Our automation team builds welding stations for the group's body plants. Coated and aluminium sheet fouls the electrodes of an ordinary spot welder, and dressing them stops the line. We need a free-standing pedestal spot welder with a servo C-gun and process tapes: a metal tape lies between each electrode and the sheet and moves on after each spot.

One standing operator uses it. The part lies in its own fixture, which the gun must not push, and may overhang on both sides. Working height is set once for each job. Stations have weld spatter, no compressed air and no floor anchors. Fingers must not reach into the drives, and opening a service door must stop them. Operators change tape without tools. When a line closes, its gun moves to a robot.

The plant's cabinet supplies 500 V at 1 kHz, 48 V, 24 V and CAN, and holds the two-hand start. Given interfaces are the robot flange ISO 9409-1-125-6-M10, electrode tapers to ISO 5821, M22 × 1.5 water nipples with 60° cones, and tape of 12 × 0.1 mm in 70 m lengths.

Our workshop turns, mills, welds, and works sheet and tube. Regular suppliers cast, forge, mould, extrude, print, grind, cut gears, harden and coat.

| Item | Target or limit |
|---|---|
| Yearly volume | 25 |
| Weld force | 5 kN |
| Electrode stroke | 115 mm, within 1 s |
| Sheet stack | 2 to 8 mm, its height out by up to ±3 mm |
| Weld current | 18 kA for 0.15 s, five spots a minute |
| Throat depth | at least 260 mm |
| Lower electrode above floor | 1,030 to 1,190 mm |
| Spots per tape | at least 8,000 |
| Cooling water | at most 15 l/min, 6 bar |
| Width × depth × height, door shut | 1.2 × 1.65 × 2.85 m |
| Mass | 500 kg in all, gun 110 kg |
| Cost without cabinet | €30,000 |

The designer's answer:

## What the weld asks of the machine

The 5 kN close on themselves through the C-gun, so the stand carries only weight. I allow 95 kg for the gun, 40 kg for its carriage and 30 kg for the guard: 165 kg, or 1.6 kN. For the front feet I take 2 kN, with someone leaning on the guard.

Five spots of 0.15 s a minute are a duty of 1.25 %, so 18 kA heat the conductors like 18 × √0.0125 = 2.0 kA steady.

## Standing free with both sides open

A portal would be stiffer, but its second column blocks overhanging parts. One column behind the gun leaves both sides free. With feet only round the column, the gun would hang 310 mm ahead of the foremost pair, and there are no anchors. A low beam therefore runs forward to a crossbar, whose feet stand 183 mm in front of the electrodes.

The column is 150 × 200 × 6 mm tube. The hanging weight, 695 mm ahead of it, bends it with 1.1 kN m. That is about 6 MPa, even at the cable port. Stand parts are S235, laser-cut or sawn and then welded. Column and beam meet at a flange with four M12 bolts and two dowels, so each weldment is coated separately.

## Setting the height by hand

A motor, drive and encoder would serve an axis that moves once a job. I save their cost. A handwheel turns a Tr28 × 5 screw, and four 35 mm rods slide in graphite-plugged bronze bushes.

The screw's lead angle is atan(5 / (π × 25.5)) = 3.6°. Friction of 0.1 corresponds to 5.7°, so the screw holds by itself. I estimate 2.6 kN with bush friction, which takes 2,600 × 0.01275 × tan 9.3° = 5.4 N m, or about 70 N at the handle. The travel is 208 mm, about 42 turns. The price is a wheel 2.46 m above the floor, which needs a step, and someone could fall from it. The wheel must therefore move down beside the column to hand height and turn the screw through a shaft and a chain, whose cost, friction and way past the lifting eyes have to be worked out.

## Closing the tips with a crank

Without air, the choice is a screw or a crank. A direct ball screw of 5 mm lead needs 5,000 × 0.005 / (2π × 0.9) = 4.4 N m from its motor wherever in the stroke the tips press. Full force is wanted only near the closed end, where a crank has a short lever. A catalogue 3.18 N m servo with a 100:1 gearbox gives 3.18 × 100 × 0.94 = 299 N m and should cost less than a welding cylinder.

The throw is 62 mm and the rod 150 mm. Between 22° and 160° from bottom centre the ram moves 115 mm. At the closed end the lever is 32 mm and 5 kN take 161 N m. The worst case is an 8 mm stack with the lower arm fully raised: 55 mm and 275 N m, still within the rating. Because the short lever could overload the tips, the drive lowers its current limit with it and holds 6 kN.

The rod pushes only 7 mm behind the electrode line, which spares the ram's rail. It stands 75 mm ahead of the gearbox's seat, though, and tilts the front plate with 375 N m. Two of that plate's four M8 screws on each side therefore sit above and below the gearbox axis. Crank, rod and ram are milled C45.

## A lower arm that finds the sheet

A fixed lower arm would push the fixture. Balance springs would float it, but only upright, and the gun must also work on a robot. A 6 kN electric cylinder moves the arm ±10 mm on its own rail. Its axis is 162 mm behind the electrodes, so two guide blocks 176 mm apart take 5 × 162 / 176 = 4.6 kN each.

The arm also carries the weld current. About 3.5 million mm³ of arm weigh 9 kg in aluminium and 27 kg in steel. Steel would put the gun at 113 kg, over its limit, and conduct worse. Two 10 mm plates and a 15 mm core are routed from 6061. The 120 mm deep back leg sees 5 kN × 360 mm = 1.8 kN m, about 30 MPa across its screw holes. Its bending alone lowers the tip by roughly 0.7 mm.

The core is 6 mm lower than the plates at both edges. These channels carry the tape past the work under printed nylon covers.

## Keeping the tape tight

The upper reels ride on the ram and the lower ones on the arm, so neither stroke makes slack. A 70 m coil on a 70 mm hub grows to 118 mm. The 10 N m gearmotor pulls 170 N on a full reel and 286 N on an empty one. I estimate that the tape breaks at 420 N and that the lower one drags with 80 to 126 N.

A spring ring lifts each tape 1 mm off its tip before it advances 7 mm. Felt brakes hold the supply reels, and sensors count holes in their rims to catch a torn tape.

## Current, water and moving leads

The transformer sits on the gun's side, which keeps the secondary short. Copper braids of 600 mm² follow ram and arm at 3.4 A/mm². The tightest bar section, 390 mm² at a terminal hole, sees 5.2 A/mm². Laminate parts the holder from the ram, the arm from its saddle and the gun from the stand, so weld current has no second path.

Three water circuits take 4 l/min each: transformer, upper electrode, and bar cooler with lower electrode. A bridge on top of the gun holds the still ends of the hoses and lead that follow the ram. Control cables run inside the column to and from a terminal box on its side.

## A guard that comes off forwards

The shell is 1.5 mm DC01 sheet, bent and welded. It slides onto two rails and locks with screws. A front door opens to the upper reels, a rear hatch with thumb screws to the lower ones, and a screwed hatch on the left to the control box. Switches on door, rear panel and both hatches take the torque off the drives. Two laminate halves close round the upper shank, with 3 mm at its sides and 8 mm fore and aft, where the tape passes.

## Building and mending 25 a year

Castings for gun and stand would need patterns and still be machined. Cut plate needs neither pattern nor mould. Routed aluminium plates form the gun's body, and their dowel holes are reamed through both pieces at a trial assembly. Reels are printed from nylon powder. Transformer, motors, gearbox, rails and switches are catalogue items, so a plant can replace them.

The stand is built first, then the carriage. The gun is finished on a bench, with shims bringing its tips in line, and hoisted under the carriage. Guard, hoses and cables follow. Six M10 screws free gun and hanger from the carriage, and six more bare the robot flange.

## Check against the brief

The model that follows doesn't yet have the handwheel at hand height, the further cover at the floor slot, the laminate between braids and transformer, or arm covers that bear spatter, with their knurled screws and switches. All of them must be made before its release.

- **Volume, 25 a year:** met; no piece needs its own mould or die.
- **Force:** the drive gives 5 kN in the worst position, at 275 N m against 299 rated and 350 at peak, which leaves room for the guides' friction; the electrodes are to be tested in the alloy named below.
- **Stroke:** met, 115 mm. **Time:** 138° at 180°/s take 0.77 s without ramps; to be tested.
- **Stack and height error:** met. The crank stops at a 2.6 mm gap, so thin stacks use only the upper half of the arm's travel. About ±4 mm remain after bending.
- **Fixture not pushed:** not shown. The lower tip sinks by at least 0.7 mm as the force builds, and the equaliser has to lift the arm by as much meanwhile. That control has to be worked out, then tried on a fixture.
- **Current:** to be tested for heat. The braids' loops pass an estimated 9 mm from the transformer's earthed case. The weld current spreads them toward it, so a laminate sheet must go between.
- **Throat:** met, 295 mm at the cover's screw heads.
- **Working height:** met, 1,008 to 1,216 mm. Setting it from the floor is missed until the wheel has come down.
- **Spots per tape:** met, about 9,600 after threading.
- **Water:** met, 12 l/min; pressure loss to be tested.
- **Spatter:** not shown. The arm's nylon covers melt near 180 °C and lie right below the weld, so a material that bears spatter has to be found for them.
- **Size:** met, 1.05 × 1.48 × 2.57 m at every height setting.
- **Mass:** estimated at 430 kg, gun 95 kg; to be weighed.
- **Robot flange:** met; circle, thread and pilot are the standard's. Robot and gun both have tapped holes, so the hanger goes along as the insulated adapter. Its two dowels are driven out, and the six screws that held it to the carriage go up through its head's 14 mm holes. With 4 mm washers they reach 30 − 15 − 4 = 11 mm into the robot's threads. Gun and hanger weigh about 95 + 6 = 101 kg. The hanger sets the gun 215 mm off the wrist, which the choice of robot must allow for, and nothing centres its head, so the tool point is measured afresh. **Other interfaces:** met, with 12 mm tapers of 1:10, M22 × 1.5 nipples with 60° cones, reels for 70 m of tape, and plugs for the cabinet's supplies and CAN. **No air:** met, every drive is electric. **No anchors:** met, the hanging weight acts 195 + 183 = 378 mm behind the front feet.
- **Service doors stop the drives:** met for door, rear panel and both hatches. The control box's hatch has its switch although it is screwed, because a hand could reach past the box to running drives; all the switches lie in series.
- **Fingers:** missed. The floor slot leaves 24 mm on each side of the arm and needs a further cover. Its shape has to be worked out: the arm moves ±10 mm there with its water pipes, its tape and a lead, and the rear panel must still come off.
- **Tape change:** reels come off without tools. Drawing a new lower tape in behind the old one is to be tested; after a tear the need is missed, because the arm's covers need a key, which the brief rules out. Knurled screws must replace theirs, for whose heads the throat has 295 − 260 = 35 mm to spare, but only together with switches that stop the tape while a cover is off. Which switch bears the weld current's field on the arm, and how its lead runs, has to be worked out. The inner cover is parted 17 mm under the guard's floor, which would trap the upper end of a whole one.
- **Cost:** not costed. Crank drive, handwheel and cut plate serve it, but suppliers' prices and workshop hours must be added up against the €30,000 before release.

One more weak spot is the electrode. Its neck sees 5,000 / 63 = 80 MPa round the water bore, which softened copper would not bear. The electrode is therefore made of CuCr1Zr, which softens only near 500 °C, and its life is to be tested.

design.py (build123d, millimetres) builds the pieces and their assembly, and ends with product, the parts list, where each made piece names the folder of its shop programs. Its other words: bodies: what moves as one, the first standing still; joins: how the copies of a body hold; joints: a tree, each at 0 in the pose drawn; stops: copies that meet at the end of a range; loops: pins that close a linkage; couples: gears, screws, belts and cables; cables: drawn only; order: each copy with the way it comes from, and how far; show: about six seconds of the product at work; yearly: how many are made in a year; spec: the ratings, loads, sizes and flows of such a product; drives: what moves each axis; tools: tool points with their payload; unit: two parts of one bought reducer or screw; tolerances: datums, sizes and fits that matter, by piece. Part 1 of 6:

FILE: design.py
"""Pedestal resistance spot welder: a servo C-gun with process tapes, hung from the boom of a one-column stand inside a guard.

The electrode line is x = y = 0. Stand sizes count from the floor, guard sizes from GUARD_Z and gun sizes from GUN_Z.
"""

import math
from functools import cache

from build123d import *


# ---------------------------------------------------------------- base
FOOT_PAD_D, FOOT_TOP = 95, 185
BASE_Z, BASE_T = 85, 20
BASE_TOP = BASE_Z + BASE_T
COLUMN_W, COLUMN_D, COLUMN_WALL, COLUMN_R = 150, 200, 6, 12
COLUMN_Y = 890
COLUMN_FRONT = COLUMN_Y - COLUMN_D / 2
GUSSET_HOLE_Y = COLUMN_FRONT - 85
FIXTURE_HOLES = [(x, 265 + 50 * k) for x in (-48, 48) for k in range(8)]  # M8, for a work table
COLUMN_PORT_D, COLUMN_PORT_Z = 45, 2165  # cable way behind the boom gussets
BASE_FEET = [(-475, 505), (475, 505), (-170, 1065), (170, 1065)]
FRONT_FEET = [(-440, -183), (440, -183)]
BEAM_W, BEAM_H, BEAM_WALL, BEAM_R, BEAM_Z = 100, 160, 5, 10, 180
FLANGE_W, FLANGE_H, FLANGE_Y = 240, 176, 488
BEAM_FLANGE_T, COLUMN_FLANGE_T = 12, 15
FLANGE_BOLTS = [(x, z) for x in (-88, 88) for z in (-48, 46)]
FLANGE_DOWELS = [(-88, 0), (88, 0)]
GUSSET_T, GUSSET_X = 10, 52
CROSSBAR_HALF, CROSSBAR_T, CROSSBAR_TOP = 470, 15, 145
CROSSBAR_FRONT, CROSSBAR_BACK = -213, -55
RIB_T, RIB_BOTTOM, RIB_END, RIB_PEAK = 12, 110, 160, 185
END_PLATE_W, END_PLATE_T, END_PLATE_H = 236, 12, 172
FRONT_GUSSET_X = 100

# ---------------------------------------------------------------- boom
BOOM_Z, BOOM_H, BOOM_T, BOOM_BEND_R, BOOM_FLOOR_T = 2225, 215, 6, 8, 12
BOOM_TOP = BOOM_Z + BOOM_H
BOOM_NOSE, BOOM_BACK = -142, COLUMN_Y + COLUMN_D / 2
BOOM_PROFILE = [(BOOM_BACK, 0), (BOOM_BACK, 125), (BOOM_BACK - 125, BOOM_H), (-56, BOOM_H), (BOOM_NOSE, 113), (BOOM_NOSE, 0)]
EYE_T, EYE_YS = 15, (295, 660)
MANIFOLD_Y, MANIFOLD_Z, MANIFOLD_SIZE = 700, 2235, (70, 50, 125)
GALLERY_XS, GALLERY_Y, VALVE_ZS = (20, 53), 32, (22, 62, 102)
MANIFOLD_SCREWS = [(12, 42), (12, 82)]
PROBE_L = 34
MONITOR_AT, CONTROL_PLUG_AT = (580, 2370), (905, 2345)
POWER_SOCKET_AT = (720, 2320)  # on the far side
SIDE_EARTH, FLOOR_EARTH, CARRIER_EARTHS, TONGUE_T = (850, 2320), (55, 590), [(55, 264), (-120, -50)], 2  # earth screws of boom and carrier
FITTING_SPAN = 60  # between the two screws of monitor, plug and socket
TERMINAL_BOX, TERMINAL_BOX_Z = (190, 185, 100), 1738
TERMINAL_LID_SCREWS = [(-49, 4), (-49, -18)]

# ---------------------------------------------------------------- height adjustment
SPINDLE_Y, SPINDLE_D, SPINDLE_LEAD = 38, 28, 5  # Tr28 x 5, which locks itself
SPINDLE_BOTTOM, SHAFT_BOTTOM, SPINDLE_PIN_Z = 1915, 2185, 14
ROD_D, ROD_X, ROD_PITCH = 35, 165, 132
RODS = [(x, y) for x in (-ROD_X, ROD_X) for y in (-ROD_PITCH / 2, ROD_PITCH / 2)]
ROD_PLATE_T = 20
ROD_PLATE_Z = BOOM_Z - ROD_PLATE_T
ROD_PLATE_SCREWS = [(x, y) for x in (-45, 45) for y in (-65, 65)]
ROD_PLATE_DOWELS = [(-45, 0), (45, 0)]
BUSH_D, BUSH_L, BUSH_FLANGE = 45, 70, 4
TIE_Z, TIE_T, ROD_CAP_H = 2232, 12, 20
CARRIER_Z, CARRIER_T, CARRIER_HALF, CARRIER_FRONT, CARRIER_BACK = 1935, 15, 236.5, -72, 322
ROD_SEAT = 5
ROD_BOTTOM = CARRIER_Z + CARRIER_T - ROD_SEAT
HEIGHT_RANGE = [BOOM_Z + BUSH_FLANGE - TIE_Z, BOOM_Z - BUSH_L - CARRIER_Z - CARRIER_T]
NUT_D, NUT_L, NUT_FLANGE, NUT_CIRCLE = 38, 46, 14, 50
HOUSING_SPIGOT_D, HOUSING_CIRCLE, HOUSING_FLANGE, HOUSING_DEPTH = 56, 74, 10, 20
HOUSING_WAY_D, HOUSING_HOLE_D = 60, 8  # the housing floats on the boom until the shaft has centred it
THRUST_Z, LOCK_NUT_H = BOOM_TOP + 1, 9
WHEEL_Z, WHEEL_D, WHEEL_HUB_H, WHEEL_H, WHEEL_BORE = 2461, 180, 24, 31, 18
SHAFT_D, KEY_W, KEY_L, KEY_DEPTH, KEY_Z = 27.9, 6, 18, 3.5, WHEEL_Z + 12
WHEEL_HANDLE_R, WHEEL_ANGLE = 81, -74
HANGER_Y, HANGER_D, HANGER_FLANGE_T, HANGER_TUBE = 195, 160, 15, (80, 5)
ROBOT_CIRCLE, ROBOT_PILOT, INSULATOR_T = 125, 80, 6  # ISO 9409-1-125-6-M10

# ---------------------------------------------------------------- guard
GUARD_Z, GUARD_HALF, GUARD_H, SHEET, SHEET_R = 1175, 260, 781, 1.5, 2
GUARD_NOSE, DOOR_Y, GUARD_BACK, GUARD_TAIL = -360, -225, 565, 752
UPPER_CREASE, LOWER_CREASE, KNEE_Z, KNEE_Y = 595, 467, 225, 372
SHELL_Z, TOP_FLANGE, SIDE_FLANGE = 2, 32, 30
FRONT_WINDOW, SIDE_WINDOW, WINDOW_R, PANE_T, PANE_LAP = ((-165, 165), (35, 315)), ((-150, 208), (34, 346)), 18, 4, 22
FRONT_PANE_SCREWS = [(x, z) for x in (-120, 0, 120) for z in (23, 327)] + [(x, z) for x in (-177, 177) for z in (80, 175, 270)]
SIDE_PANE_SCREWS = [(29 + 96 * (k - 1.5), z) for k in range(4) for z in (22, 358)] + [(y, z) for y in (-162, 220) for z in (65, 190, 315)]
VENTS, VENT_Z, VENT_SIZE = [-290 + 66 * k for k in range(16)], 761, (34, 4)
DOOR_HANDLE_Z, DOOR_HANDLE_SPAN = 352, 190
HINGE_X, HINGE_AXIS, HINGE_SCREW_ZS, HINGE_STUDS = 202, (GUARD_NOSE - 6, UPPER_CREASE + 13), (24, 68), (20, 38)
DOOR_OPENS, BACKING_T, DOOR_RIB_T = 100, 5, 5
STAY_EYES, STAY_PAD, STAY_PAD_CIRCLE = [(-16, 325), (-238, 526)], (80, 12), 60  # gas spring, from the left wall to the door
STAY_SHOULDER, STAY_TUBE, STAY_GUIDE = 16, 257, 12
STAY_X = SHEET - GUARD_HALF + STAY_PAD[1] + STAY_SHOULDER / 2
DOOR_RIB_X = -STAY_X - STAY_SHOULDER / 2
WALL_EARTH, FASCIA_EARTH, DOOR_EARTH = (-230, 720), (-160, 612), (160, 35)  # earth studs; the door's counts down its slope
HANGING_RAIL, HANGING_RAIL_Y = (20, 30), (-340, 745)
HANGING_RAIL_X = CARRIER_HALF + HANGING_RAIL[0] / 2
HANGING_RAIL_Z = GUARD_Z + GUARD_H - SHEET - HANGING_RAIL[1]
HANGING_RAIL_SCREW_YS, SHELL_SCREW_YS = (-40, 125, 290), (-250, 200, 700)
BRACKET_Y, BRACKET_T, BRACKET_SPAN, BRACKET_SCREW_ZS = 413, 3, 28, (709, 729)
GUARD_SWITCH_Y, SWITCH_SPAN = 616, 50
MAGNET_SIZE, EAR_SPAN, EAR_T, GUARD_MAGNET_Z = (26, 22, 13), 40, 3, 717  # the coded magnets that work the safety switches
REAR_LIP = 16  # the rear panel runs on so far below the floor
REAR_SCREW_X, REAR_SCREW_ZS, SLOPE_SCREWS = 243, (290, 640), (50, 240)
ROOF_SCREWS = [(x, 308) for x in (-180, 0, 180)]
ROOF_OPENING, SEAL_LAP, SEAL_T = ((78, 145), (340, 486)), 12, 8
HOSE_D, HOSE_YS, GREY_D, GREY_AT = 10, (440, 398, 356), 14, (111.5, 470)  # where hoses and the grey cable pass the roof
ARM_SLOT, FLOOR_COVER_YS = 42, (37, 290)  # half the width of the floor's opening, and the length that is covered
FLOOR_COVER_SCREWS = [(s * (ARM_SLOT + 10), y) for s in (1, -1) for y in (60, 260)]
SHANK_GUARD, SHANK_GUARD_WELL, SHANK_GUARD_GAP = (62, 36, 20), (30, 21, 17), (12, 17)  # each from the electrode line
SHANK_GUARD_SCREWS = [(ARM_SLOT + 10, y) for y in (-20, 20)]
HATCH, HATCH_LAP, SIDE_HATCH_AT = (300, 290), 22, (200, 430)
HATCH_SCREWS = [(s * (HATCH[0] - HATCH_LAP) / 2, v) for s in (1, -1) for v in (-100, 100)]
REEL_OPENING_XS, REEL_OPENING_RUN, REEL_OPENING_TOP = (-200, 80), 205, 490  # from so far up the rear panel's slope to that height
HATCH_SWITCH_AT, HATCH_SWITCH_H, HATCH_MAGNET_AT = (-160, REEL_OPENING_TOP + 13), 18, (-160, REEL_OPENING_TOP - 13)
SIDE_SWITCH_AT, SIDE_MAGNET_AT = [(SIDE_HATCH_AT[0], SIDE_HATCH_AT[1] + HATCH[1] / 2 - HATCH_LAP + rise) for rise in (13, -13)]  # over and under the upper edge of the side hatch's opening
DOOR_SWITCH_AT, DOOR_MAGNET_AT, STOP_BUTTON_AT = (-198, -193), (198, -195), (-110, 200)
DOOR_SWITCH_H, DOOR_CODE_AT, STOP_BUTTON_L, SOCKET_H = 28, (-214, 22), 45, 14
REAR_GLANDS = {12: (200, 625), 40: (-109, 675)}  # by their threads

# ---------------------------------------------------------------- gun body
GUN_Z = 1200
BODY_HALF, BODY_FRONT, BODY_BACK, BODY_H, PLATE_T, SIDE_T = 75, 82, 300, 520, 20, 15
BODY_OUT = BODY_HALF + SIDE_T
GUIDE_Y, GUIDE_H = 222, 300
FRONT_PLATE_SCREWS, FRONT_PLATE_DOWELS = (35, 185, 335, 485), (80, 275)  # the gearbox sits between the two upper screws
GUIDE_PLATE_SCREWS, GUIDE_PLATE_DOWELS = (35, 150, 265), (90, 210)
FLOOR_SCREWS, TOP_SCREWS = (120, 162, 204), (105, 195, 280)
RAIL_W, RAIL_H, RAIL_PITCH = 23, 22, 60  # size 25 profile rail
BLOCK_W, BLOCK_L, BLOCK_H, BLOCK_GRID, BLOCK_THREAD = 48, 84, 40, 35, 8
RAM_RAIL_Z, RAM_RAIL_L, ARM_RAIL_Z, ARM_RAIL_L = 177, 310, 150, 290
DATUM_PIN, DATUM_SPAN, RAIL_PIN_PROUD, BLOCK_PIN_PROUD = (6, 14), 180, 4, 6  # rails and blocks are pushed to the left against pins
RAIL_PIN_X, BLOCK_PIN_X = -(RAIL_W + DATUM_PIN[0]) / 2, -(BLOCK_W + DATUM_PIN[0]) / 2
BRIDGE_T, BRIDGE_SCREWS, BRIDGE_HOSES, BRIDGE_LEAD = 4, [(-30, 96), (30, 96)], [(-194, 50), (-209, 5)], (153, 70)

# ---------------------------------------------------------------- main drive
CRANK_Z, CRANK_R, CONROD_L = 420, 62, 150
CRANK_ANGLE, CRANK_SHUT, CRANK_OPEN = 45, 22, 160  # degrees from bottom centre
GEAR_RATIO, GEAR_EFFICIENCY, MOTOR_TORQUE, MOTOR_RPM, GEAR_PEAK = 100, 0.94, 3.18, 3000, 350
GEAR_D, GEAR_CIRCLE, GEAR_FLANGE_T, GEAR_BACK = 110, 135, 8, 190
OUTPUT_CIRCLE, OUTPUT_PILOT = 63, 40
CRANK_DOWEL, DIAMOND_L, DIAMOND_PLAY, DIAMOND_PRESS = (6, 20), 7, 0.04, 0.02  # its diamond end stands in the gearbox's flange, its shank in the crank
MOTOR_W, MOTOR_L, MOTOR_CIRCLE, MOTOR_FLANGE_T, MOTOR_PLUG_YS = 80, 190, 90, 10, (135, 170)
MOTOR_SOCKET, MOTOR_PLUG_L = (23, 26), 43  # M23
HOME_SWITCH_AT, HOME_SWITCH_GAP, SENSOR_L = (-34, 305), 1.5, 70  # the ram covers it over the top fifth of its stroke
RAM_HALF, RAM_T, RAM_BOTTOM, RAM_STEP, RAM_BLOCK_ZS = 40, 20, 5, 6, (94, 188)
RAM_BACK = BODY_FRONT - BLOCK_H
RAM_FRONT = RAM_BACK - RAM_T
PIN_SEAT_D, PIN_COLLAR, PIN_PRESS = 22, 5, 0.04
ROD_BEARING = (25, 52, 20.6)  # 3205, which bears 15 kN at rest
CONROD_T, CONROD_LIP, CIRCLIP_D, CIRCLIP_T, CIRCLIP_GROOVE = 29, 3, 55, 2, 2.15  # DIN 472


def wrist_height(angle):
    """Height of the ram's pin with the crank at that angle from bottom centre."""
    a = math.radians(angle)
    return CRANK_Z - CRANK_R * math.cos(a) - math.sqrt(CONROD_L**2 - (CRANK_R * math.sin(a)) ** 2)


WRIST_Z = wrist_height(CRANK_ANGLE)
CRANK_PIN = (-CRANK_R * math.sin(math.radians(CRANK_ANGLE)), CRANK_Z - CRANK_R * math.cos(math.radians(CRANK_ANGLE)))
STROKE = [wrist_height(CRANK_SHUT) - WRIST_Z, wrist_height(CRANK_OPEN) - WRIST_Z]

# ---------------------------------------------------------------- electrodes
UPPER_TIP, LOWER_TIP, WELD_FORCE = -168, -189, 5000  # the crank shuts the tips to 2.6, and the equaliser closes the rest
ELECTRODE_D, ELECTRODE_L, NECK_D, NECK_L, DOME_R, TIP_R = 16, 36, 12, 22, 40, 1.5
TAPER_D, TAPER_IN, SHANK_D, SHANK_BORE = 12, 9, 18, 7.5  # taper 1:10, ISO 5821
RING_D, RING_H, RING_R, RING_SPRING_D, TAPE_LIFT = 17, 11, 2.4, 16, 1
COLLAR_D, COLLAR_H, COLLAR_SLOT_Y, COLLAR_SLOT = 25, 4, 9, (13.5, 1.5)
WATER_TUBE_D, WATER_TUBE_WALL, WATER_TUBE_SEAT = 5, 0.5, 5.1
HOLDER_X, HOLDER_FRONT, HOLDER_H, HOLDER_OUTLET_Z = (-RAM_HALF, 75), -14, 60, 28
TAPE_GROOVE = (8, 13)  # half its width, and its floor behind the electrode line
HOLDER_SCREWS = [(x, z) for x in (-30, 30) for z in (11, 48)]
HOLDER_PAD_T, HOLDER_PAD_LIP, HOLDER_BUSH_SEAT, HOLDER_BUSH_FLANGE = 2, 3, 12, 3
SHANK_SCREW_X, SHANK_FLANGE_T, SHANK_FLANGE_GAP, SHANK_COLLAR = 18, 16, 0.5, (22, 4)
SHANK_SEAL, SEAL_SEAT, SHANK_THREAD_L = (11.5, 1.5), (14.2, 3.5), 17.5
SHANK_FLATS, SHANK_FLATS_Z = 16, 8
PORT_THREAD, SHANK_THREAD = (10, 1), (14, 1.5)

# ---------------------------------------------------------------- C-arm
THROAT, ARM_BACK, ARM_TOP, ARM_ROOT = 300, 420, -245, 305
NOSE_FRONT, NOSE_BOTTOM, HEEL_BOTTOM, HEEL_R, ARM_KNEE = -21, -333, -368, 55, 45
CORE_T, ARM_PLATE_T, CHANNEL, COVER_T, COVER_JOINT, COVER_TOP, INNER_JOINT = 15, 10, 6, 3, -300, 10, -40
ARM_HALF = CORE_T / 2 + ARM_PLATE_T
NOSE_HALF, NOSE_TONGUE = 15, 95
EAR_END, EAR_H = 48, 12  # the lugs behind the lower shank, which carry a roller
NOSE_SLOT, NOSE_SLOT_R = (9, -309), 6  # back and top of the slot for the roller in the nose
NOSE_SCREWS = [(y, z) for y in (32, 80) for z in (-316, -268)]
NOSE_DOWELS = [(32, -292), (80, -292)]
ARM_SCREWS = [(160, -268), (160, -324), (250, -268), (325, -336), (385, -325), (325, -190), (400, -210), (325, -40), (400, -30), (385, 190), (385, 275)]
PIPE_D, PIPE_WALL, PIPE_X, PIPE_Y, PIPE_R, PIPE_RISE, PIPE_LEG = 8, 1, 30, 380, 30, 12, 280
PIPE_ZS = {1: -294, -1: -270}  # supply on the right, return on the left
PIPE_NUT, ELBOW_H, ELBOW_REACH = 14, 7.5, 26  # across the flats of a compression nut; axis and length of a hose socket
CLIP_REACH, CLIP_Y, CLIP_Z = 12, 205, -55
AMPLIFIER_AT, SENSOR_BRACKET_SCREWS = (503, -104), [(406, -120), (406, -88)]
SENSOR_BRACKET_T, AMPLIFIER_T, AMPLIFIER_SCREWS = 10, 22, [(0, 16), (0, -16)]
STRAIN_SENSOR_AT, STRAIN_SENSOR_FEET = (335, -118), [(0, -20), (0, 20)]
SADDLE_BOTTOM, SADDLE_TOP, SADDLE_BACK, SADDLE_BASE, PAD_T, SHIM_T = 15, 315, 350, 16, 5, 1
SADDLE_SLOT = ARM_HALF + PAD_T + SHIM_T
SADDLE_FRONT = GUIDE_Y + PLATE_T + BLOCK_H
ARM_BLOCK_ZS, ARM_BOLT_Y, ARM_BOLT_ZS, SLEEVE_D, SLEEVE_SEAT = (62, 238), 330, (45, 100, 220, 270), 16, 16.2
LUG_T, LUG_SCREWS = 40, [(x, 290) for x in (-31, -10, 10, 31)] + [(-32, 338), (32, 338)]
FORK_W, FORK_H, FORK_L, LUG_PIN_D = 45, 32, 34, 12
FORK_SLOT, FORK_DEPTH, FORK_R = 17, 24, 8.2  # the slot ends so far behind the pin
LUG_PIN_Z = SADDLE_TOP + FORK_H / 2
ROD_END_L, CYLINDER_ROD_Z = 54, 297
CYLINDER_Y, CYLINDER_W, CYLINDER_L, CYLINDER_GRID, EQUALISING = 162, 64, 255, 46, 10

# ---------------------------------------------------------------- tape drives
TAPE_W, TAPE_T, TAPE_LENGTH, TAPE_STEP = 12, 0.1, 70000, 7
TAPE_TORQUE, TAPE_RPM = 10, 12  # 170 N on a full reel, of which the lower tape takes 80; 290 N on an empty one, and the tape breaks at 420
REEL_D, REEL_HUB, REEL_W, REEL_WALL, REEL_AXLE, DRIVE_PIN_R, DRIVE_PIN_D = 134, 70, 20, 3, 12, 15, 6
DRUM_D, COUNTING_R, COUNTING_HOLES = 44, 62.5, 60  # a hole passes the reel sensor for every 4 to 6 mm of tape
COIL_D = round(math.sqrt(REEL_HUB**2 + 4 * TAPE_LENGTH * TAPE_T / math.pi))
MAST_T, CATCH, TAPE_MOTOR_CIRCLE = 12, (15, 35, 11), 45
MAST_OUT = RAM_HALF + MAST_T
TAKE_UPS, SUPPLIES = [(-140, 400), (489, 232)], [(-130, 540), (489, 370)]  # upper, lower
REEL_SENSORS, REEL_SENSOR_GAP = [(y, z - COUNTING_R) for y, z in SUPPLIES], 4
ROLLER_D, ROLLER_W, ROLLER_ROOM = 16, 14, 10
UPPER_ROLLERS = [(12, 130), (-24, 172), (-28, 86)]
HEEL_ROLLER_R, HEEL_ROLLER_ANGLES, NOSE_ROLLER_INSET = 44, (-85, -10), 6.5
MAST_SCREW_ZS = (90, 140, 190)
BRAKE_PAD_T, BRAKE_SPRING = 2, dict(wire=1.2, outer=16, active_coils=4, free_length=23, fitted_length=16)
AXLE_BUSH = (14, 12, 20, 1)  # outside, length, flange and its thickness
SPRING_START = MAST_OUT + AXLE_BUSH[3] + 2.5
AXLE_SHOULDER = SPRING_START + BRAKE_SPRING["fitted_length"]

# ---------------------------------------------------------------- secondary circuit and control
TRANSFORMER_Y, TRANSFORMER_Z, TRANSFORMER_SIZE, TERMINAL_H = 196, 110, (106, 150, 260), 20
TRANSFORMER_X = BODY_OUT + TRANSFORMER_SIZE[0] / 2
TRANSFORMER_SCREWS = [(y, z) for y in (-86, 86) for z in (60, 235)]
BAR_T, BAR_R, BAR_W, BAR_REACH, TERMINAL_SCREWS = 10, 14, 60, 165, (24, 49)
TERMINAL_GAP, TERMINAL_BAR_OUT = 20, 85  # between the two terminals, and out to each bar's leg: the shunts' loops are 135 wide or more
BAR_HOLES = (15, 45)
ARM_BAR_Z, ARM_BAR_SCREW_Y, RAM_BAR_SCREW_X = 90, 368, 59
SHUNT_W, SHUNT_T, SHUNT_END_L, BRAID_D = 52, 18, 70, 16
RAM_BRAID_L, ARM_BRAID_L, BRAID_R = 310, 290, 56  # free between a shunt's sleeves: so short that its bare loop stays off the transformer's case
CONICAL_WASHERS = {8: (8.4, 18, 2), 10: (10.5, 23, 2.5)}  # DIN 6796, drawn pressed flat
COOLER_XS, COOLER_T, COOLER_BORE_X = (115, BAR_REACH), 20, 125
CONTROL_BOX, CONTROL_BOX_AT, BOX_T, BOX_LIP = (240, 230, 90), (200, 405), 2, 18
CONTROL_BOX_SCREWS = [(u, v) for u in (-85, 88) for v in (-95, 5)]
TERMINAL_BOX_SCREWS = [(u, v) for u in (-65, 65) for v in (-70, 70)]
BOARD_SIZE, BOARD_CORNER, BOARD_T, BOARD_AT, BOARD_STANDOFF = (140, 100), 2, 1.6, (0, -52), 8
BOARD_HOLES = [(u, v) for u in (-65, 65) for v in (-45, 45)]
DRIVE_SIZE, DRIVE_ATS, DRIVE_SPAN = (76, 66, 36), [(-42, 62), (42, 62)], 80
RELAY_ATS = [(-54, 0), (54, 0)]
SIGNAL_ROWS = (-21, -42, -63, -84)  # of the glands that face the board's plugs
GLANDS = {-1: [(45, 26, 25), (62, 60, 25), (85, 24, 20), (10, 45, 12), *[(v, 18, 12) for v in SIGNAL_ROWS], (10, 70, 12)],  # rear wall: along it, above the floor, thread
          1: [(62, 26, 20), *[(v, 18, 12) for v in SIGNAL_ROWS]]}  # front wall

# ---------------------------------------------------------------- standard sizes
PITCH = {3: 0.5, 4: 0.7, 5: 0.8, 6: 1, 8: 1.25, 10: 1.5, 12: 1.75, 16: 2}
CLEARANCE = {3: 3.4, 4: 4.5, 5: 5.5, 6: 6.6, 8: 9, 10: 11, 12: 13.5}
CAP_HEAD = {3: 5.5, 4: 7, 5: 8.5, 6: 10, 8: 13, 10: 16, 12: 18}
HEX_KEY = {3: 2.5, 4: 3, 5: 4, 6: 5, 8: 6, 10: 8, 12: 10}
COUNTERBORE = {4: 8, 5: 10, 6: 11, 8: 15, 10: 18, 12: 20}
CLINCH = {4: (5.4, 7.9), 5: (6.4, 8.7)}
STANDOFF_D, LEAD_IN, WASHER_T = 4.2, 0.5, 1.6
EDGE_BREAK = 0.3  # on the cut edges of stand and guard that a hand meets, before coating; left out of the solids
K5, N7, P7 = 0.01, -0.02, -0.03  # middles of the fits of bearing journals and seats
UP, DOWN, RIGHT, LEFT, BACK, FRONT = (0, 0, 1), (0, 0, -1), (1, 0, 0), (-1, 0, 0), (0, 1, 0), (0, -1, 0)
SIDES = (1, -1)
CUT = Mode.SUBTRACT


# ================================================================ sketches and features
def at(point, way=UP, across=None):
    """A place whose z axis points along way."""
    return Location(Plane(origin=point, x_dir=across or (BACK if way[0] else RIGHT), z_dir=way))


def polar(radius, angle):
    return radius * math.cos(math.radians(angle)), radius * math.sin(math.radians(angle))


def bolt_circle(diameter, count, start=0):
    return [polar(diameter / 2, start + 360 * k / count) for k in range(count)]


def grid(pitch):
    return [(u, v) for u in (-pitch / 2, pitch / 2) for v in (-pitch / 2, pitch / 2)]


def outline(*corners):
    """A sketch through corners (u, v); a third number rounds that corner, or chamfers it if negative."""
    points, cuts, edges = [Vector(*c[:2]) for c in corners], [], []
    for k, (p, corner) in enumerate(zip(points, corners)):
        size = corner[2] if len(corner) > 2 else 0
        a, b = (points[k - 1] - p).normalized(), (points[(k + 1) % len(points)] - p).normalized()
        half = math.radians(a.get_angle(b)) / 2
        back = size / math.tan(half) if size > 0 else -size
        crown = p + (a + b).normalized() * (size / math.sin(half) - size) if size > 0 else None
        cuts.append((p + a * back, crown, p + b * back))
    for (start, crown, end), following in zip(cuts, cuts[1:] + cuts[:1]):
        if (end - start).length > 1e-6:
            edges.append(Edge.make_line(start, end) if crown is None else Edge.make_three_point_arc(start, crown, end))
        if (following[0] - end).length > 1e-6:
            edges.append(Edge.make_line(end, following[0]))
    face = Face(Wire(edges))
    return face if face.normal_at().Z > 0 else -face


def symmetric(*half):
    """A sketch whose left half mirrors these corners."""
    return outline(*half, *[(-c[0], *c[1:]) for c in reversed(half)])


def rectangle(us, vs, corner=0):
    return outline((us[0], vs[0], corner), (us[1], vs[0], corner), (us[1], vs[1], corner), (us[0], vs[1], corner))


def oblong(width, height, corner=0, centre=(0, 0)):
    return rectangle((centre[0] - width / 2, centre[0] + width / 2), (centre[1] - height / 2, centre[1] + height / 2), corner)


def hexagon(flats):
    return outline(*bolt_circle(flats / math.cos(math.radians(30)), 6))


def beside(line, gap):
    """The line of points that runs so far to the left of this one."""
    points = [Vector(*p[:2]) for p in line]
    normals = [Vector(0, 0, 1).cross((b - a).normalized()) for a, b in zip(points, points[1:])]
    moved = [p + (m + n) * (gap / (1 + m.dot(n))) for p, m, n in zip(points, normals[:1] + normals, normals + normals[-1:])]
    return [(p.X, p.Y) for p in moved]


def strip(line, thickness, radius=0, shift=0):
    """The section of a bent strip that lies to the left of the line; radius, or a point's third number, is the inside radius there."""
    near, far = beside(line, shift), beside(line, shift + thickness)
    for k in range(1, len(line) - 1):
        (u0, v0), (u1, v1), (u2, v2) = (p[:2] for p in line[k - 1 : k + 2])
        inside = line[k][2] if len(line[k]) > 2 else radius
        to_left = (u1 - u0) * (v2 - v1) > (v1 - v0) * (u2 - u1)
        near[k] += (inside + thickness * to_left,)
        far[k] += (inside + thickness * (not to_left),)
    return outline(*near, *reversed(far))


def taut(guides, thickness):
    """The section of a tape drawn round guides (u, v, radius); it turns left round a positive radius and right round a negative one."""
    rounds = [(Vector(u, v), r + math.copysign(thickness / 2, r)) for u, v, r in guides]
    runs = []
    for (a, ra), (b, rb) in zip(rounds, rounds[1:]):
        angle = math.atan2((b - a).Y, (b - a).X) - math.asin((rb - ra) / (b - a).length)
        normal = Vector(-math.sin(angle), math.cos(angle))
        runs.append((a - normal * ra, b - normal * rb, normal))
    corners = [(c - (m + n) * (r / (1 + m.dot(n))), abs(r) - thickness / 2) for (c, r), (*_, m), (*_, n) in zip(rounds[1:], runs, runs[1:])]
    first, last = runs[0][0], runs[-1][1]
    return strip([(first.X, first.Y), *[(p.X, p.Y, r) for p, r in corners], (last.X, last.Y)], thickness, shift=-thickness / 2)


def along_x(sketch, x0, x1, mode=Mode.ADD):
    """Extrudes a sketch in (y, z) from x0 to x1."""
    extrude(Plane.YZ.offset(min(x0, x1)) * sketch, abs(x1 - x0), dir=RIGHT, mode=mode)


def along_y(sketch, y0, y1, mode=Mode.ADD):
    """Extrudes a sketch in (x, z) from y0 to y1."""
    extrude(Plane.XZ.offset(-min(y0, y1)) * sketch, abs(y1 - y0), dir=BACK, mode=mode)


def along_z(sketch, z0, z1, mode=Mode.ADD):
    """Extrudes a sketch in (x, y) from z0 to z1."""
    extrude(Plane.XY.offset(min(z0, z1)) * sketch, abs(z1 - z0), dir=UP, mode=mode)


def half_section(*corners):
    """A sketch through corners of (diameter, z)."""
    return outline(*[(c[0] / 2, *c[1:]) for c in corners])


def turned(*corners):
    """Revolves a half section about the z axis."""
    revolve(Plane.XZ * half_section(*corners), Axis.Z)


def boss(spots, way, diameter, length, mode=Mode.ADD):
    with Locations(*[at(p, way) for p in spots]):
        Cylinder(diameter / 2, length, align=(Align.CENTER, Align.CENTER, Align.MIN), mode=mode)


def holes(spots, way, *steps):
    """Holes into a face that looks along way; steps are (diameter, depth) down their wall."""
    corners = [(0, 0), *[(d / 2, -depth) for d, depth in steps], *([(0, -steps[-1][1])] if steps[-1][0] else [])]
    tool = Solid.revolve(Plane.XZ * outline(*corners), 360, Axis.Z)
    with Locations(*[at(p, way) for p in spots]):
        add(tool, mode=CUT)


def drill_point(diameter, depth):
    return (diameter, depth), (0, depth + diameter / 2 / math.tan(math.radians(59)))


def core_size(size, pitch=None):
    return round(size - (pitch or PITCH[size]) + 0.01, 1)


def pilot_size(diameter):
    return round(diameter - (0.2 if diameter <= 13 else 0.5), 1)


def through(spots, way, diameter, depth):
    holes(spots, way, (diameter, 0), (diameter, depth))


def tapped(spots, way, size, depth, pitch=None, drilled=None):
    """Blind threads of that depth, drilled three pitches deeper unless drilled says how deep."""
    core = core_size(size, pitch)
    holes(spots, way, (size, 0), (size, depth), (core, depth), *drill_point(core, drilled or depth + 3 * (pitch or PITCH[size])))


def reamed(spots, way, diameter, depth, blind=False):
    """Fitting holes with a lead-in."""
    end = [(pilot_size(diameter), depth), *drill_point(pilot_size(diameter), depth + 2)] if blind else []
    holes(spots, way, (diameter + 2 * LEAD_IN, 0), (diameter, LEAD_IN), (diameter, depth), *end)


def counterbored(spots, way, size, depth):
    holes(spots, way, (COUNTERBORE[size], 0), (COUNTERBORE[size], size + 0.5), (CLEARANCE[size], size + 0.5), (CLEARANCE[size], depth))


def countersunk(spots, way, size, depth):
    holes(spots, way, (2.24 * size, 0), (CLEARANCE[size], (2.24 * size - CLEARANCE[size]) / 2), (CLEARANCE[size], depth))


def on_x(x, spots):
    return [(x, y, z) for y, z in spots]


def on_y(y, spots):
    return [(x, y, z) for x, z in spots]


def on_z(z, spots):
    return [(x, y, z) for x, y in spots]


def about(centre, spots):
    return [tuple(c + v for c, v in zip(centre, p)) for p in spots]


def rail_holes(middle):
    return [(0, middle + RAIL_PITCH * k) for k in range(-2, 3)]


def block_holes(middles):
    return [p for z in middles for p in about((0, z), grid(BLOCK_GRID))]


def rail_pins(middle):
    return [(RAIL_PIN_X, middle + s * DATUM_SPAN / 2) for s in SIDES]


def block_pins(middles):
    return [(BLOCK_PIN_X, z) for z in middles]


def pair(centre, span):
    return about(centre, [(-span / 2, 0), (span / 2, 0)])


# ================================================================ stand
def make_base_plate():
    """Winged plate under the column, notched for the beam's flanges."""
    notch = FLANGE_Y + COLUMN_FLANGE_T - COLUMN_Y
    with BuildPart() as part:
        along_z(symmetric((125, notch, 2), (125, -425, 4), (520, -425, 18), (520, -300, 18), (210, 30, 20), (210, 185, 15), (180, 220, 15)), 0, BASE_T)
        through(on_z(BASE_T, about((0, -COLUMN_Y), BASE_FEET)), UP, 16, BASE_T)
    return part.part


def make_column():
    with BuildPart() as part:
        with BuildSketch():
            RectangleRounded(COLUMN_W, COLUMN_D, COLUMN_R)
            RectangleRounded(COLUMN_W - 2 * COLUMN_WALL, COLUMN_D - 2 * COLUMN_WALL, COLUMN_R - COLUMN_WALL, mode=CUT)
        extrude(amount=BOOM_Z - BASE_TOP)
        through(on_y(-COLUMN_D / 2, FIXTURE_HOLES), FRONT, 8, COLUMN_WALL)
        through([(0, -COLUMN_D / 2, COLUMN_PORT_Z - BASE_TOP)], FRONT, COLUMN_PORT_D, COLUMN_WALL)
        box = (COLUMN_W / 2, 0, TERMINAL_BOX_Z - BASE_TOP)
        through([box], RIGHT, COLUMN_PORT_D, COLUMN_WALL)
        through(about(box, on_x(0, TERMINAL_BOX_SCREWS)), RIGHT, 6, COLUMN_WALL)
    return part.part


def make_flange(thickness, bolt_hole):
    with BuildPart() as part:
        along_z(oblong(FLANGE_W, FLANGE_H, 8), 0, thickness)
        through(on_z(thickness, FLANGE_BOLTS), UP, bolt_hole, thickness)
        reamed(on_z(thickness, FLANGE_DOWELS), UP, 8, thickness)
    return part.part


def make_column_flange():
    return make_flange(COLUMN_FLANGE_T, 12)


def make_beam_flange():
    return make_flange(BEAM_FLANGE_T, CLEARANCE[12])


def make_base_gusset():
    """Ties the column's flange to the base plate and the column."""
    length = COLUMN_FRONT - FLANGE_Y - COLUMN_FLANGE_T
    with BuildPart() as part:
        along_z(outline((-length, 0, -10), (0, 0, -10), (0, 235), (-18, 235, 10), (-length, 158)), 0, GUSSET_T)
        through([(-105, 107, GUSSET_T)], UP, 80, GUSSET_T)
    return part.part


def make_beam():
    with BuildPart() as part:
        with BuildSketch():
            RectangleRounded(BEAM_W, BEAM_H, BEAM_R)
            RectangleRounded(BEAM_W - 2 * BEAM_WALL, BEAM_H - 2 * BEAM_WALL, BEAM_R - BEAM_WALL, mode=CUT)
        extrude(amount=FLANGE_Y - BEAM_FLANGE_T - CROSSBAR_BACK - END_PLATE_T)
        through([(0, -BEAM_H / 2, 60)], FRONT, 8, BEAM_WALL)  # vent
    return part.part


def make_end_plate():
    with BuildPart() as part:
        along_z(oblong(END_PLATE_W, END_PLATE_H, 8), 0, END_PLATE_T)
    return part.part


def make_crossbar():
    depth = CROSSBAR_BACK - CROSSBAR_FRONT
    with BuildPart() as part:
        along_z(symmetric((CROSSBAR_HALF, 0), (CROSSBAR_HALF, 50, 20), (135, depth, 20)), 0, CROSSBAR_T)
        through(on_z(CROSSBAR_T, about((0, -CROSSBAR_FRONT), FRONT_FEET)), UP, 16, CROSSBAR_T)
        through(on_z(CROSSBAR_T, pair((0, 80), 140)), UP, 30, CROSSBAR_T)
    return part.part


def make_crossbar_rib():
    with BuildPart() as part:
        along_z(symmetric((CROSSBAR_HALF, 0, 8), (CROSSBAR_HALF, RIB_END - RIB_BOTTOM, 8), (115, RIB_PEAK - RIB_BOTTOM, 30)), 0, RIB_T)
    return part.part


def make_front_gusset():
    depth = CROSSBAR_BACK - CROSSBAR_FRONT
    with BuildPart() as part:
        along_z(outline((-depth, 0, -8), (0, 0, -8), (0, 114), (-30, 114, 10), (-depth, RIB_PEAK - CROSSBAR_TOP - 2)), 0, GUSSET_T)
        through([(-45, 55, GUSSET_T)], UP, 56, GUSSET_T)
    return part.part


def make_boom_top():
    """One strip, bent to the boom's nose, back and chamfers."""
    half = COLUMN_W / 2 - BOOM_T
    with BuildPart() as part:
        along_x(strip(BOOM_PROFILE, BOOM_T, BOOM_BEND_R), -half, half)
        spindle = (0, SPINDLE_Y, BOOM_H)
        through([spindle], UP, HOUSING_WAY_D, BOOM_T)
        through(about(spindle, on_z(0, bolt_circle(HOUSING_CIRCLE, 4, 45))), UP, 6, BOOM_T)
    return part.part


def make_boom_side(screw_holes):
    """screw_holes: the M6 threads of what that side carries, as (y, z) over the floor."""
    with BuildPart() as part:
        along_z(outline(BOOM_PROFILE[0], *[(*p, BOOM_BEND_R + BOOM_T) for p in BOOM_PROFILE[1:-1]], BOOM_PROFILE[-1]), 0, BOOM_T)
        through(on_z(BOOM_T, about((0, -BOOM_Z), screw_holes)), UP, 6, BOOM_T)
    return part.part


def make_right_boom_side():
    return make_boom_side(about((MANIFOLD_Y, MANIFOLD_Z), MANIFOLD_SCREWS) + pair(MONITOR_AT, FITTING_SPAN) + pair(CONTROL_PLUG_AT, FITTING_SPAN))


def make_left_boom_side():
    return make_boom_side(pair(POWER_SOCKET_AT, FITTING_SPAN) + [SIDE_EARTH])


def make_boom_floor():
    half, spindle = COLUMN_W / 2 - BOOM_T, (0, SPINDLE_Y, 0)
    with BuildPart() as part:
        along_z(rectangle((-half, half), (BOOM_NOSE + BOOM_T, BOOM_BACK - BOOM_T)), 0, BOOM_FLOOR_T)
        through([spindle], DOWN, SPINDLE_D + 6, BOOM_FLOOR_T)
        through([(0, COLUMN_Y, 0)], DOWN, 90, BOOM_FLOOR_T)  # vents the boom into the column
        through(on_z(0, [FLOOR_EARTH]), DOWN, 6, BOOM_FLOOR_T)
        through(about(spindle, on_z(0, ROD_PLATE_SCREWS)), DOWN, 10, BOOM_FLOOR_T)
        reamed(about(spindle, on_z(0, ROD_PLATE_DOWELS)), DOWN, 8, BOOM_FLOOR_T)
    return part.part


def make_boom_gusset():
    with BuildPart() as part:
        along_z(outline((0, 0, -10), (-172, 0), (-40, -575, 10), (0, -575)), 0, GUSSET_T)
        through([(GUSSET_HOLE_Y - COLUMN_FRONT, COLUMN_PORT_Z - BOOM_Z, GUSSET_T)], UP, 64, GUSSET_T)
    return part.part


def make_lifting_eye():
    with BuildPart() as part:
        with BuildSketch():
            with BuildLine():
                flank = polar(45, 22)
                Polyline((-flank[0], 85 + flank[1]), (-82, 0), (82, 0), (flank[0], 85 + flank[1]))
                ThreePointArc((flank[0], 85 + flank[1]), (0, 130), (-flank[0], 85 + flank[1]))
            make_face()
            with Locations((0, 85)):
                Circle(27, mode=CUT)
        extrude(amount=EYE_T)
    return part.part


def make_manifold():
    """A supply and a return gallery, each with three outlets. Each return has a flow probe ahead of where it joins the others: the top one from above, the other two from behind."""
    width, depth, height = MANIFOLD_SIZE
    with BuildPart() as part:
        along_z(rectangle((0, width), (0, depth), 3), 0, height)
        tapped([(x, GALLERY_Y, 0) for x in GALLERY_XS], DOWN, SHANK_THREAD[0], 13, SHANK_THREAD[1], drilled=height - 16)
        tapped([(x, 0, z) for x in GALLERY_XS for z in VALVE_ZS], FRONT, PORT_THREAD[0], 10, PORT_THREAD[1], drilled=GALLERY_Y - 2)
        tapped([(GALLERY_XS[0], GALLERY_Y, height)], UP, PORT_THREAD[0], 10, PORT_THREAD[1], drilled=18)
        tapped([(GALLERY_XS[0], depth, z) for z in VALVE_ZS[:2]], BACK, PORT_THREAD[0], 10, PORT_THREAD[1], drilled=depth - GALLERY_Y - 2)
        through(on_x(width, MANIFOLD_SCREWS), RIGHT, CLEARANCE[6], width)
    return part.part


# ================================================================ height adjustment
def make_rod_plate():
    with BuildPart() as part:
        along_z(oblong(2 * ROD_X + 64, ROD_PITCH + 64, 30), 0, ROD_PLATE_T)
        reamed(on_z(ROD_PLATE_T, RODS), UP, BUSH_D, ROD_PLATE_T)
        reamed([(0, 0, ROD_PLATE_T)], UP, 36, ROD_PLATE_T)
        through(on_z(ROD_PLATE_T, ROD_PLATE_SCREWS), UP, CLEARANCE[10], ROD_PLATE_T)
        reamed(on_z(ROD_PLATE_T, ROD_PLATE_DOWELS), UP, 8, ROD_PLATE_T)
    return part.part


def make_spindle_bush():
    """Pressed into the rod plate from below, which leaves the shaft 0.05 of play."""
    with BuildPart() as part:
        turned((SPINDLE_D, -12, -0.5), (46, -12, -1), (46, 0), (36.07, 0), (36.07, 18, -0.5), (SPINDLE_D, 18, -0.5))
    return part.part


def make_guide_rod():
    length = TIE_Z - ROD_BOTTOM
    with BuildPart() as part:
        turned((0, 0), (ROD_D, 0, -1), (ROD_D, length, -1), (0, length))
        tapped([(0, 0, length)], UP, 12, 26)
        tapped([(0, 0, 0)], DOWN, 12, 26)
    return part.part


def make_tie_bar():
    with BuildPart() as part:
        with BuildSketch():
            SlotCenterToCenter(ROD_PITCH, 64, rotation=90)
        extrude(amount=TIE_T)
        through([(0, y, TIE_T) for y in (-ROD_PITCH / 2, ROD_PITCH / 2)], UP, CLEARANCE[12], TIE_T)
    return part.part


def make_rod_cap():
    with BuildPart() as part:
        turned((0, 0), (40, 0, -0.5), (40, 6), (54, 6, -1), (54, ROD_CAP_H, -2), (0, ROD_CAP_H))
        counterbored([(0, 0, ROD_CAP_H)], UP, 12, ROD_CAP_H)
    return part.part


def make_carrier():
    """Hangs on the rods and the spindle's nut, and carries gun and guard."""
    spindle, hanger = (0, SPINDLE_Y, CARRIER_T), (0, HANGER_Y, CARRIER_T)
    seat = ROD_D + 0.05
    with BuildPart() as part:
        along_z(rectangle((-CARRIER_HALF, CARRIER_HALF), (CARRIER_FRONT, CARRIER_BACK), 5), 0, CARRIER_T)
        holes(about(spindle, on_z(0, RODS)), UP, (seat + 2 * LEAD_IN, 0), (seat, LEAD_IN), (seat, ROD_SEAT), (CLEARANCE[12], ROD_SEAT), (CLEARANCE[12], CARRIER_T))
        through([spindle], UP, NUT_D + 0.5, CARRIER_T)
        through(about(spindle, on_z(0, bolt_circle(NUT_CIRCLE, 6))), UP, 6, CARRIER_T)
        through(about(hanger, on_z(0, bolt_circle(ROBOT_CIRCLE, 6))), UP, CLEARANCE[10], CARRIER_T)
        reamed(about(hanger, on_z(0, bolt_circle(ROBOT_CIRCLE, 2, 75))), UP, 8, CARRIER_T)
        through(on_z(CARRIER_T, ROOF_SCREWS), UP, 5, CARRIER_T)
        through(on_z(CARRIER_T, CARRIER_EARTHS), UP, 6, CARRIER_T)
        for s in SIDES:
            tapped([(s * CARRIER_HALF, y, CARRIER_T / 2) for y in HANGING_RAIL_SCREW_YS], (s, 0, 0), 6, 18)
    return part.part


def make_spindle_shaft():
    """Lengthens the lead screw up to the handwheel: bearing journal, M20 x 1 for the lock nut, keyed end."""
    shoulder, thread, wheel = (z - SHAFT_BOTTOM for z in (BOOM_TOP - HOUSING_DEPTH, THRUST_Z + 9, WHEEL_Z))
    top = wheel + WHEEL_HUB_H - 0.5
    with BuildPart() as part:
        turned((0, 0), (SHAFT_D, 0, -0.5), (SHAFT_D, shoulder, -1), (20, shoulder), (20, thread), (20, wheel, -0.7),
               (WHEEL_BORE - 0.03, wheel), (WHEEL_BORE - 0.03, top, -0.5), (0, top))
        reamed([(0, 0, 0)], DOWN, 16, 28, blind=True)
        through([(SPINDLE_D / 2, 0, SPINDLE_PIN_Z)], RIGHT, 6, SPINDLE_D)
        tapped([(0, 0, top)], UP, 6, 15)
        along_x(oblong(KEY_W, KEY_L, KEY_W / 2, (0, KEY_Z - SHAFT_BOTTOM)), WHEEL_BORE / 2 - KEY_DEPTH, WHEEL_BORE, CUT)  # DIN 6885 keyway
    return part.part


def make_bearing_housing():
    """Seats the thrust bearing above and the radial bearing below."""
    seat = THRUST_Z - BOOM_TOP
    with BuildPart() as part:
        turned((42 + N7, -HOUSING_DEPTH, -0.5), (HOUSING_SPIGOT_D, -HOUSING_DEPTH, -1), (HOUSING_SPIGOT_D, 0), (90, 0, -0.5), (90, HOUSING_FLANGE, -1),
               (35.2, HOUSING_FLANGE, -0.5), (35.2, seat), (25, seat), (25, -4), (36, -4), (36, 12 - HOUSING_DEPTH), (42 + N7, 12 - HOUSING_DEPTH))
        through(on_z(HOUSING_FLANGE, bolt_circle(HOUSING_CIRCLE, 4, 45)), UP, HOUSING_HOLE_D, HOUSING_FLANGE)
    return part.part


def make_end_washer():
    """Clamps a hub or a bearing's inner ring on the end of its shaft."""
    with BuildPart() as part:
        turned((CLEARANCE[6], 0), (32, 0, -0.5), (32, 4, -0.5), (CLEARANCE[6], 4))
    return part.part


def make_hanger_tube():
    diameter, wall = HANGER_TUBE
    with BuildPart() as part:
        with BuildSketch():
            Circle(diameter / 2)
            Circle(diameter / 2 - wall, mode=CUT)
        extrude(amount=CARRIER_Z - GUN_Z - BODY_H - INSULATOR_T - 2 * HANGER_FLANGE_T)
    return part.part


def make_hanger_head():
    """Screwed under the carrier; a driver reaches the gun's screws through its plain holes, which take a robot's screws once the gun has moved there."""
    with BuildPart() as part:
        boss([(0, 0, 0)], UP, HANGER_D, HANGER_FLANGE_T)
        through([(0, 0, HANGER_FLANGE_T)], UP, 50, HANGER_FLANGE_T)
        through(on_z(HANGER_FLANGE_T, bolt_circle(ROBOT_CIRCLE, 6)), UP, 10, HANGER_FLANGE_T)
        through(on_z(HANGER_FLANGE_T, bolt_circle(ROBOT_CIRCLE, 6, 30)), UP, 14, HANGER_FLANGE_T)
        reamed(on_z(HANGER_FLANGE_T, bolt_circle(ROBOT_CIRCLE, 2, 75)), UP, 8, HANGER_FLANGE_T)
    return part.part


def make_hanger_foot():
    with BuildPart() as part:
        boss([(0, 0, 0)], UP, HANGER_D, HANGER_FLANGE_T)
        through([(0, 0, HANGER_FLANGE_T)], UP, 50, HANGER_FLANGE_T)
        through(on_z(HANGER_FLANGE_T, bolt_circle(ROBOT_CIRCLE, 6, 30)), UP, 14, HANGER_FLANGE_T)
    return part.part

def make_insulating_plate():
    """Parts the gun from the stand, with a pilot on each face."""
    with BuildPart() as part:
        turned((0, -5), (ROBOT_PILOT - 0.1, -5, -1), (ROBOT_PILOT - 0.1, 0), (HANGER_D, 0, -0.5), (HANGER_D, INSULATOR_T, -0.5),
               (49.5, INSULATOR_T), (49.5, INSULATOR_T + 5, -1), (0, INSULATOR_T + 5))
        through(on_z(INSULATOR_T, bolt_circle(ROBOT_CIRCLE, 6, 30)), UP, CLEARANCE[10], INSULATOR_T)
    return part.part


def make_insulating_bush():
    with BuildPart() as part:
        turned((10.2, 1 - HANGER_FLANGE_T), (13.8, 1 - HANGER_FLANGE_T, -0.5), (13.8, 0), (22, 0), (22, 4, -0.5), (10.2, 4))
    return part.part


# ================================================================ guard
BEND = SHEET + SHEET_R
DOOR_LINE = [(GUARD_NOSE, UPPER_CREASE), (DOOR_Y, LOWER_CREASE), (DOOR_Y, 0), (DOOR_Y + 22, 0)]
BACK_LINE = [(KNEE_Y, 0), (GUARD_BACK, KNEE_Z), (GUARD_BACK, 745)]
DOOR_SLOPE = (Vector(0, *DOOR_LINE[1]) - Vector(0, *DOOR_LINE[0])).normalized()
DOOR_INWARD = Vector(RIGHT).cross(DOOR_SLOPE)
BACK_SLOPE = (Vector(0, *BACK_LINE[1]) - Vector(0, *BACK_LINE[0])).normalized()
BACK_OUTWARD = BACK_SLOPE.cross(Vector(RIGHT))
HINGE_STUD_SPOTS = [Vector(s * HINGE_X, *DOOR_LINE[0]) + DOOR_SLOPE * run for s in SIDES for run in HINGE_STUDS]
HINGE_SCREW_SPOTS = [(s * HINGE_X, HINGE_AXIS[1] + z) for s in SIDES for z in HINGE_SCREW_ZS]
DOOR_EARTH_SPOT = Vector(DOOR_EARTH[0], *DOOR_LINE[0]) + DOOR_SLOPE * DOOR_EARTH[1]
DOOR_CODE = at((DOOR_CODE_AT[0], DOOR_Y + SHEET, DOOR_CODE_AT[1]), BACK)
GUARD_CODE = at((HANGING_RAIL_X, GUARD_BACK, GUARD_MAGNET_Z), BACK, UP)
HATCH_CODE = at((HATCH_MAGNET_AT[0], GUARD_BACK, HATCH_MAGNET_AT[1]), FRONT)
HATCH_SWITCH = at((HATCH_SWITCH_AT[0], GUARD_BACK - SHEET, HATCH_SWITCH_AT[1]), FRONT)
SIDE_SWITCH, SIDE_CODE = at((SHEET - GUARD_HALF, *SIDE_SWITCH_AT), RIGHT), at((-GUARD_HALF, *SIDE_MAGNET_AT), RIGHT)
EARS = pair((0, 0), EAR_SPAN)
STAY_PAD_SCREWS = bolt_circle(STAY_PAD_CIRCLE, 3)
STAY_WALL_EYE, STAY_DOOR_EYE = (Vector(STAY_X, *eye) for eye in STAY_EYES)
STAY_WAY, STAY_SHUT = (STAY_DOOR_EYE - STAY_WALL_EYE).normalized(), (STAY_DOOR_EYE - STAY_WALL_EYE).length
STAY_OPEN = ((STAY_DOOR_EYE - (0, *HINGE_AXIS)).rotate(Axis.X, -DOOR_OPENS) + (0, *HINGE_AXIS) - STAY_WALL_EYE).length


def ear_studs(place):
    """Where the two studs of a coded magnet or switch pass its sheet, and the way they point."""
    return [(place * Pos(p)).position for p in EARS], tuple(Plane(place).z_dir)


def up_slope(run):
    """The point so far up along the rear panel's slope from the floor, as (y, z)."""
    return BACK_LINE[0][0] + BACK_SLOPE.Y * run, BACK_SLOPE.Z * run


def thumb_screws(height=0):
    """The reel hatch's screws, each with the way its face looks, so far off the rear panel's outside."""
    xs = (REEL_OPENING_XS[0] - HATCH_LAP / 2, REEL_OPENING_XS[1] + HATCH_LAP / 2)
    faces = [((GUARD_BACK, REEL_OPENING_TOP - HATCH_LAP), Vector(BACK)), (up_slope(REEL_OPENING_RUN + HATCH_LAP), BACK_OUTWARD)]
    return [(tuple(Vector(x, *p) + way * height), tuple(way)) for p, way in faces for x in xs]


def rear_screws(x, depth=0):
    """The rear panel's screws on one side, each with the way its face looks, so deep under the outside."""
    spots = [(Vector(x, GUARD_BACK, z), Vector(BACK)) for z in REAR_SCREW_ZS] + [(Vector(x, *BACK_LINE[0]) + BACK_SLOPE * run, BACK_OUTWARD) for run in SLOPE_SCREWS]
    return [(tuple(p - way * depth), tuple(way)) for p, way in spots]
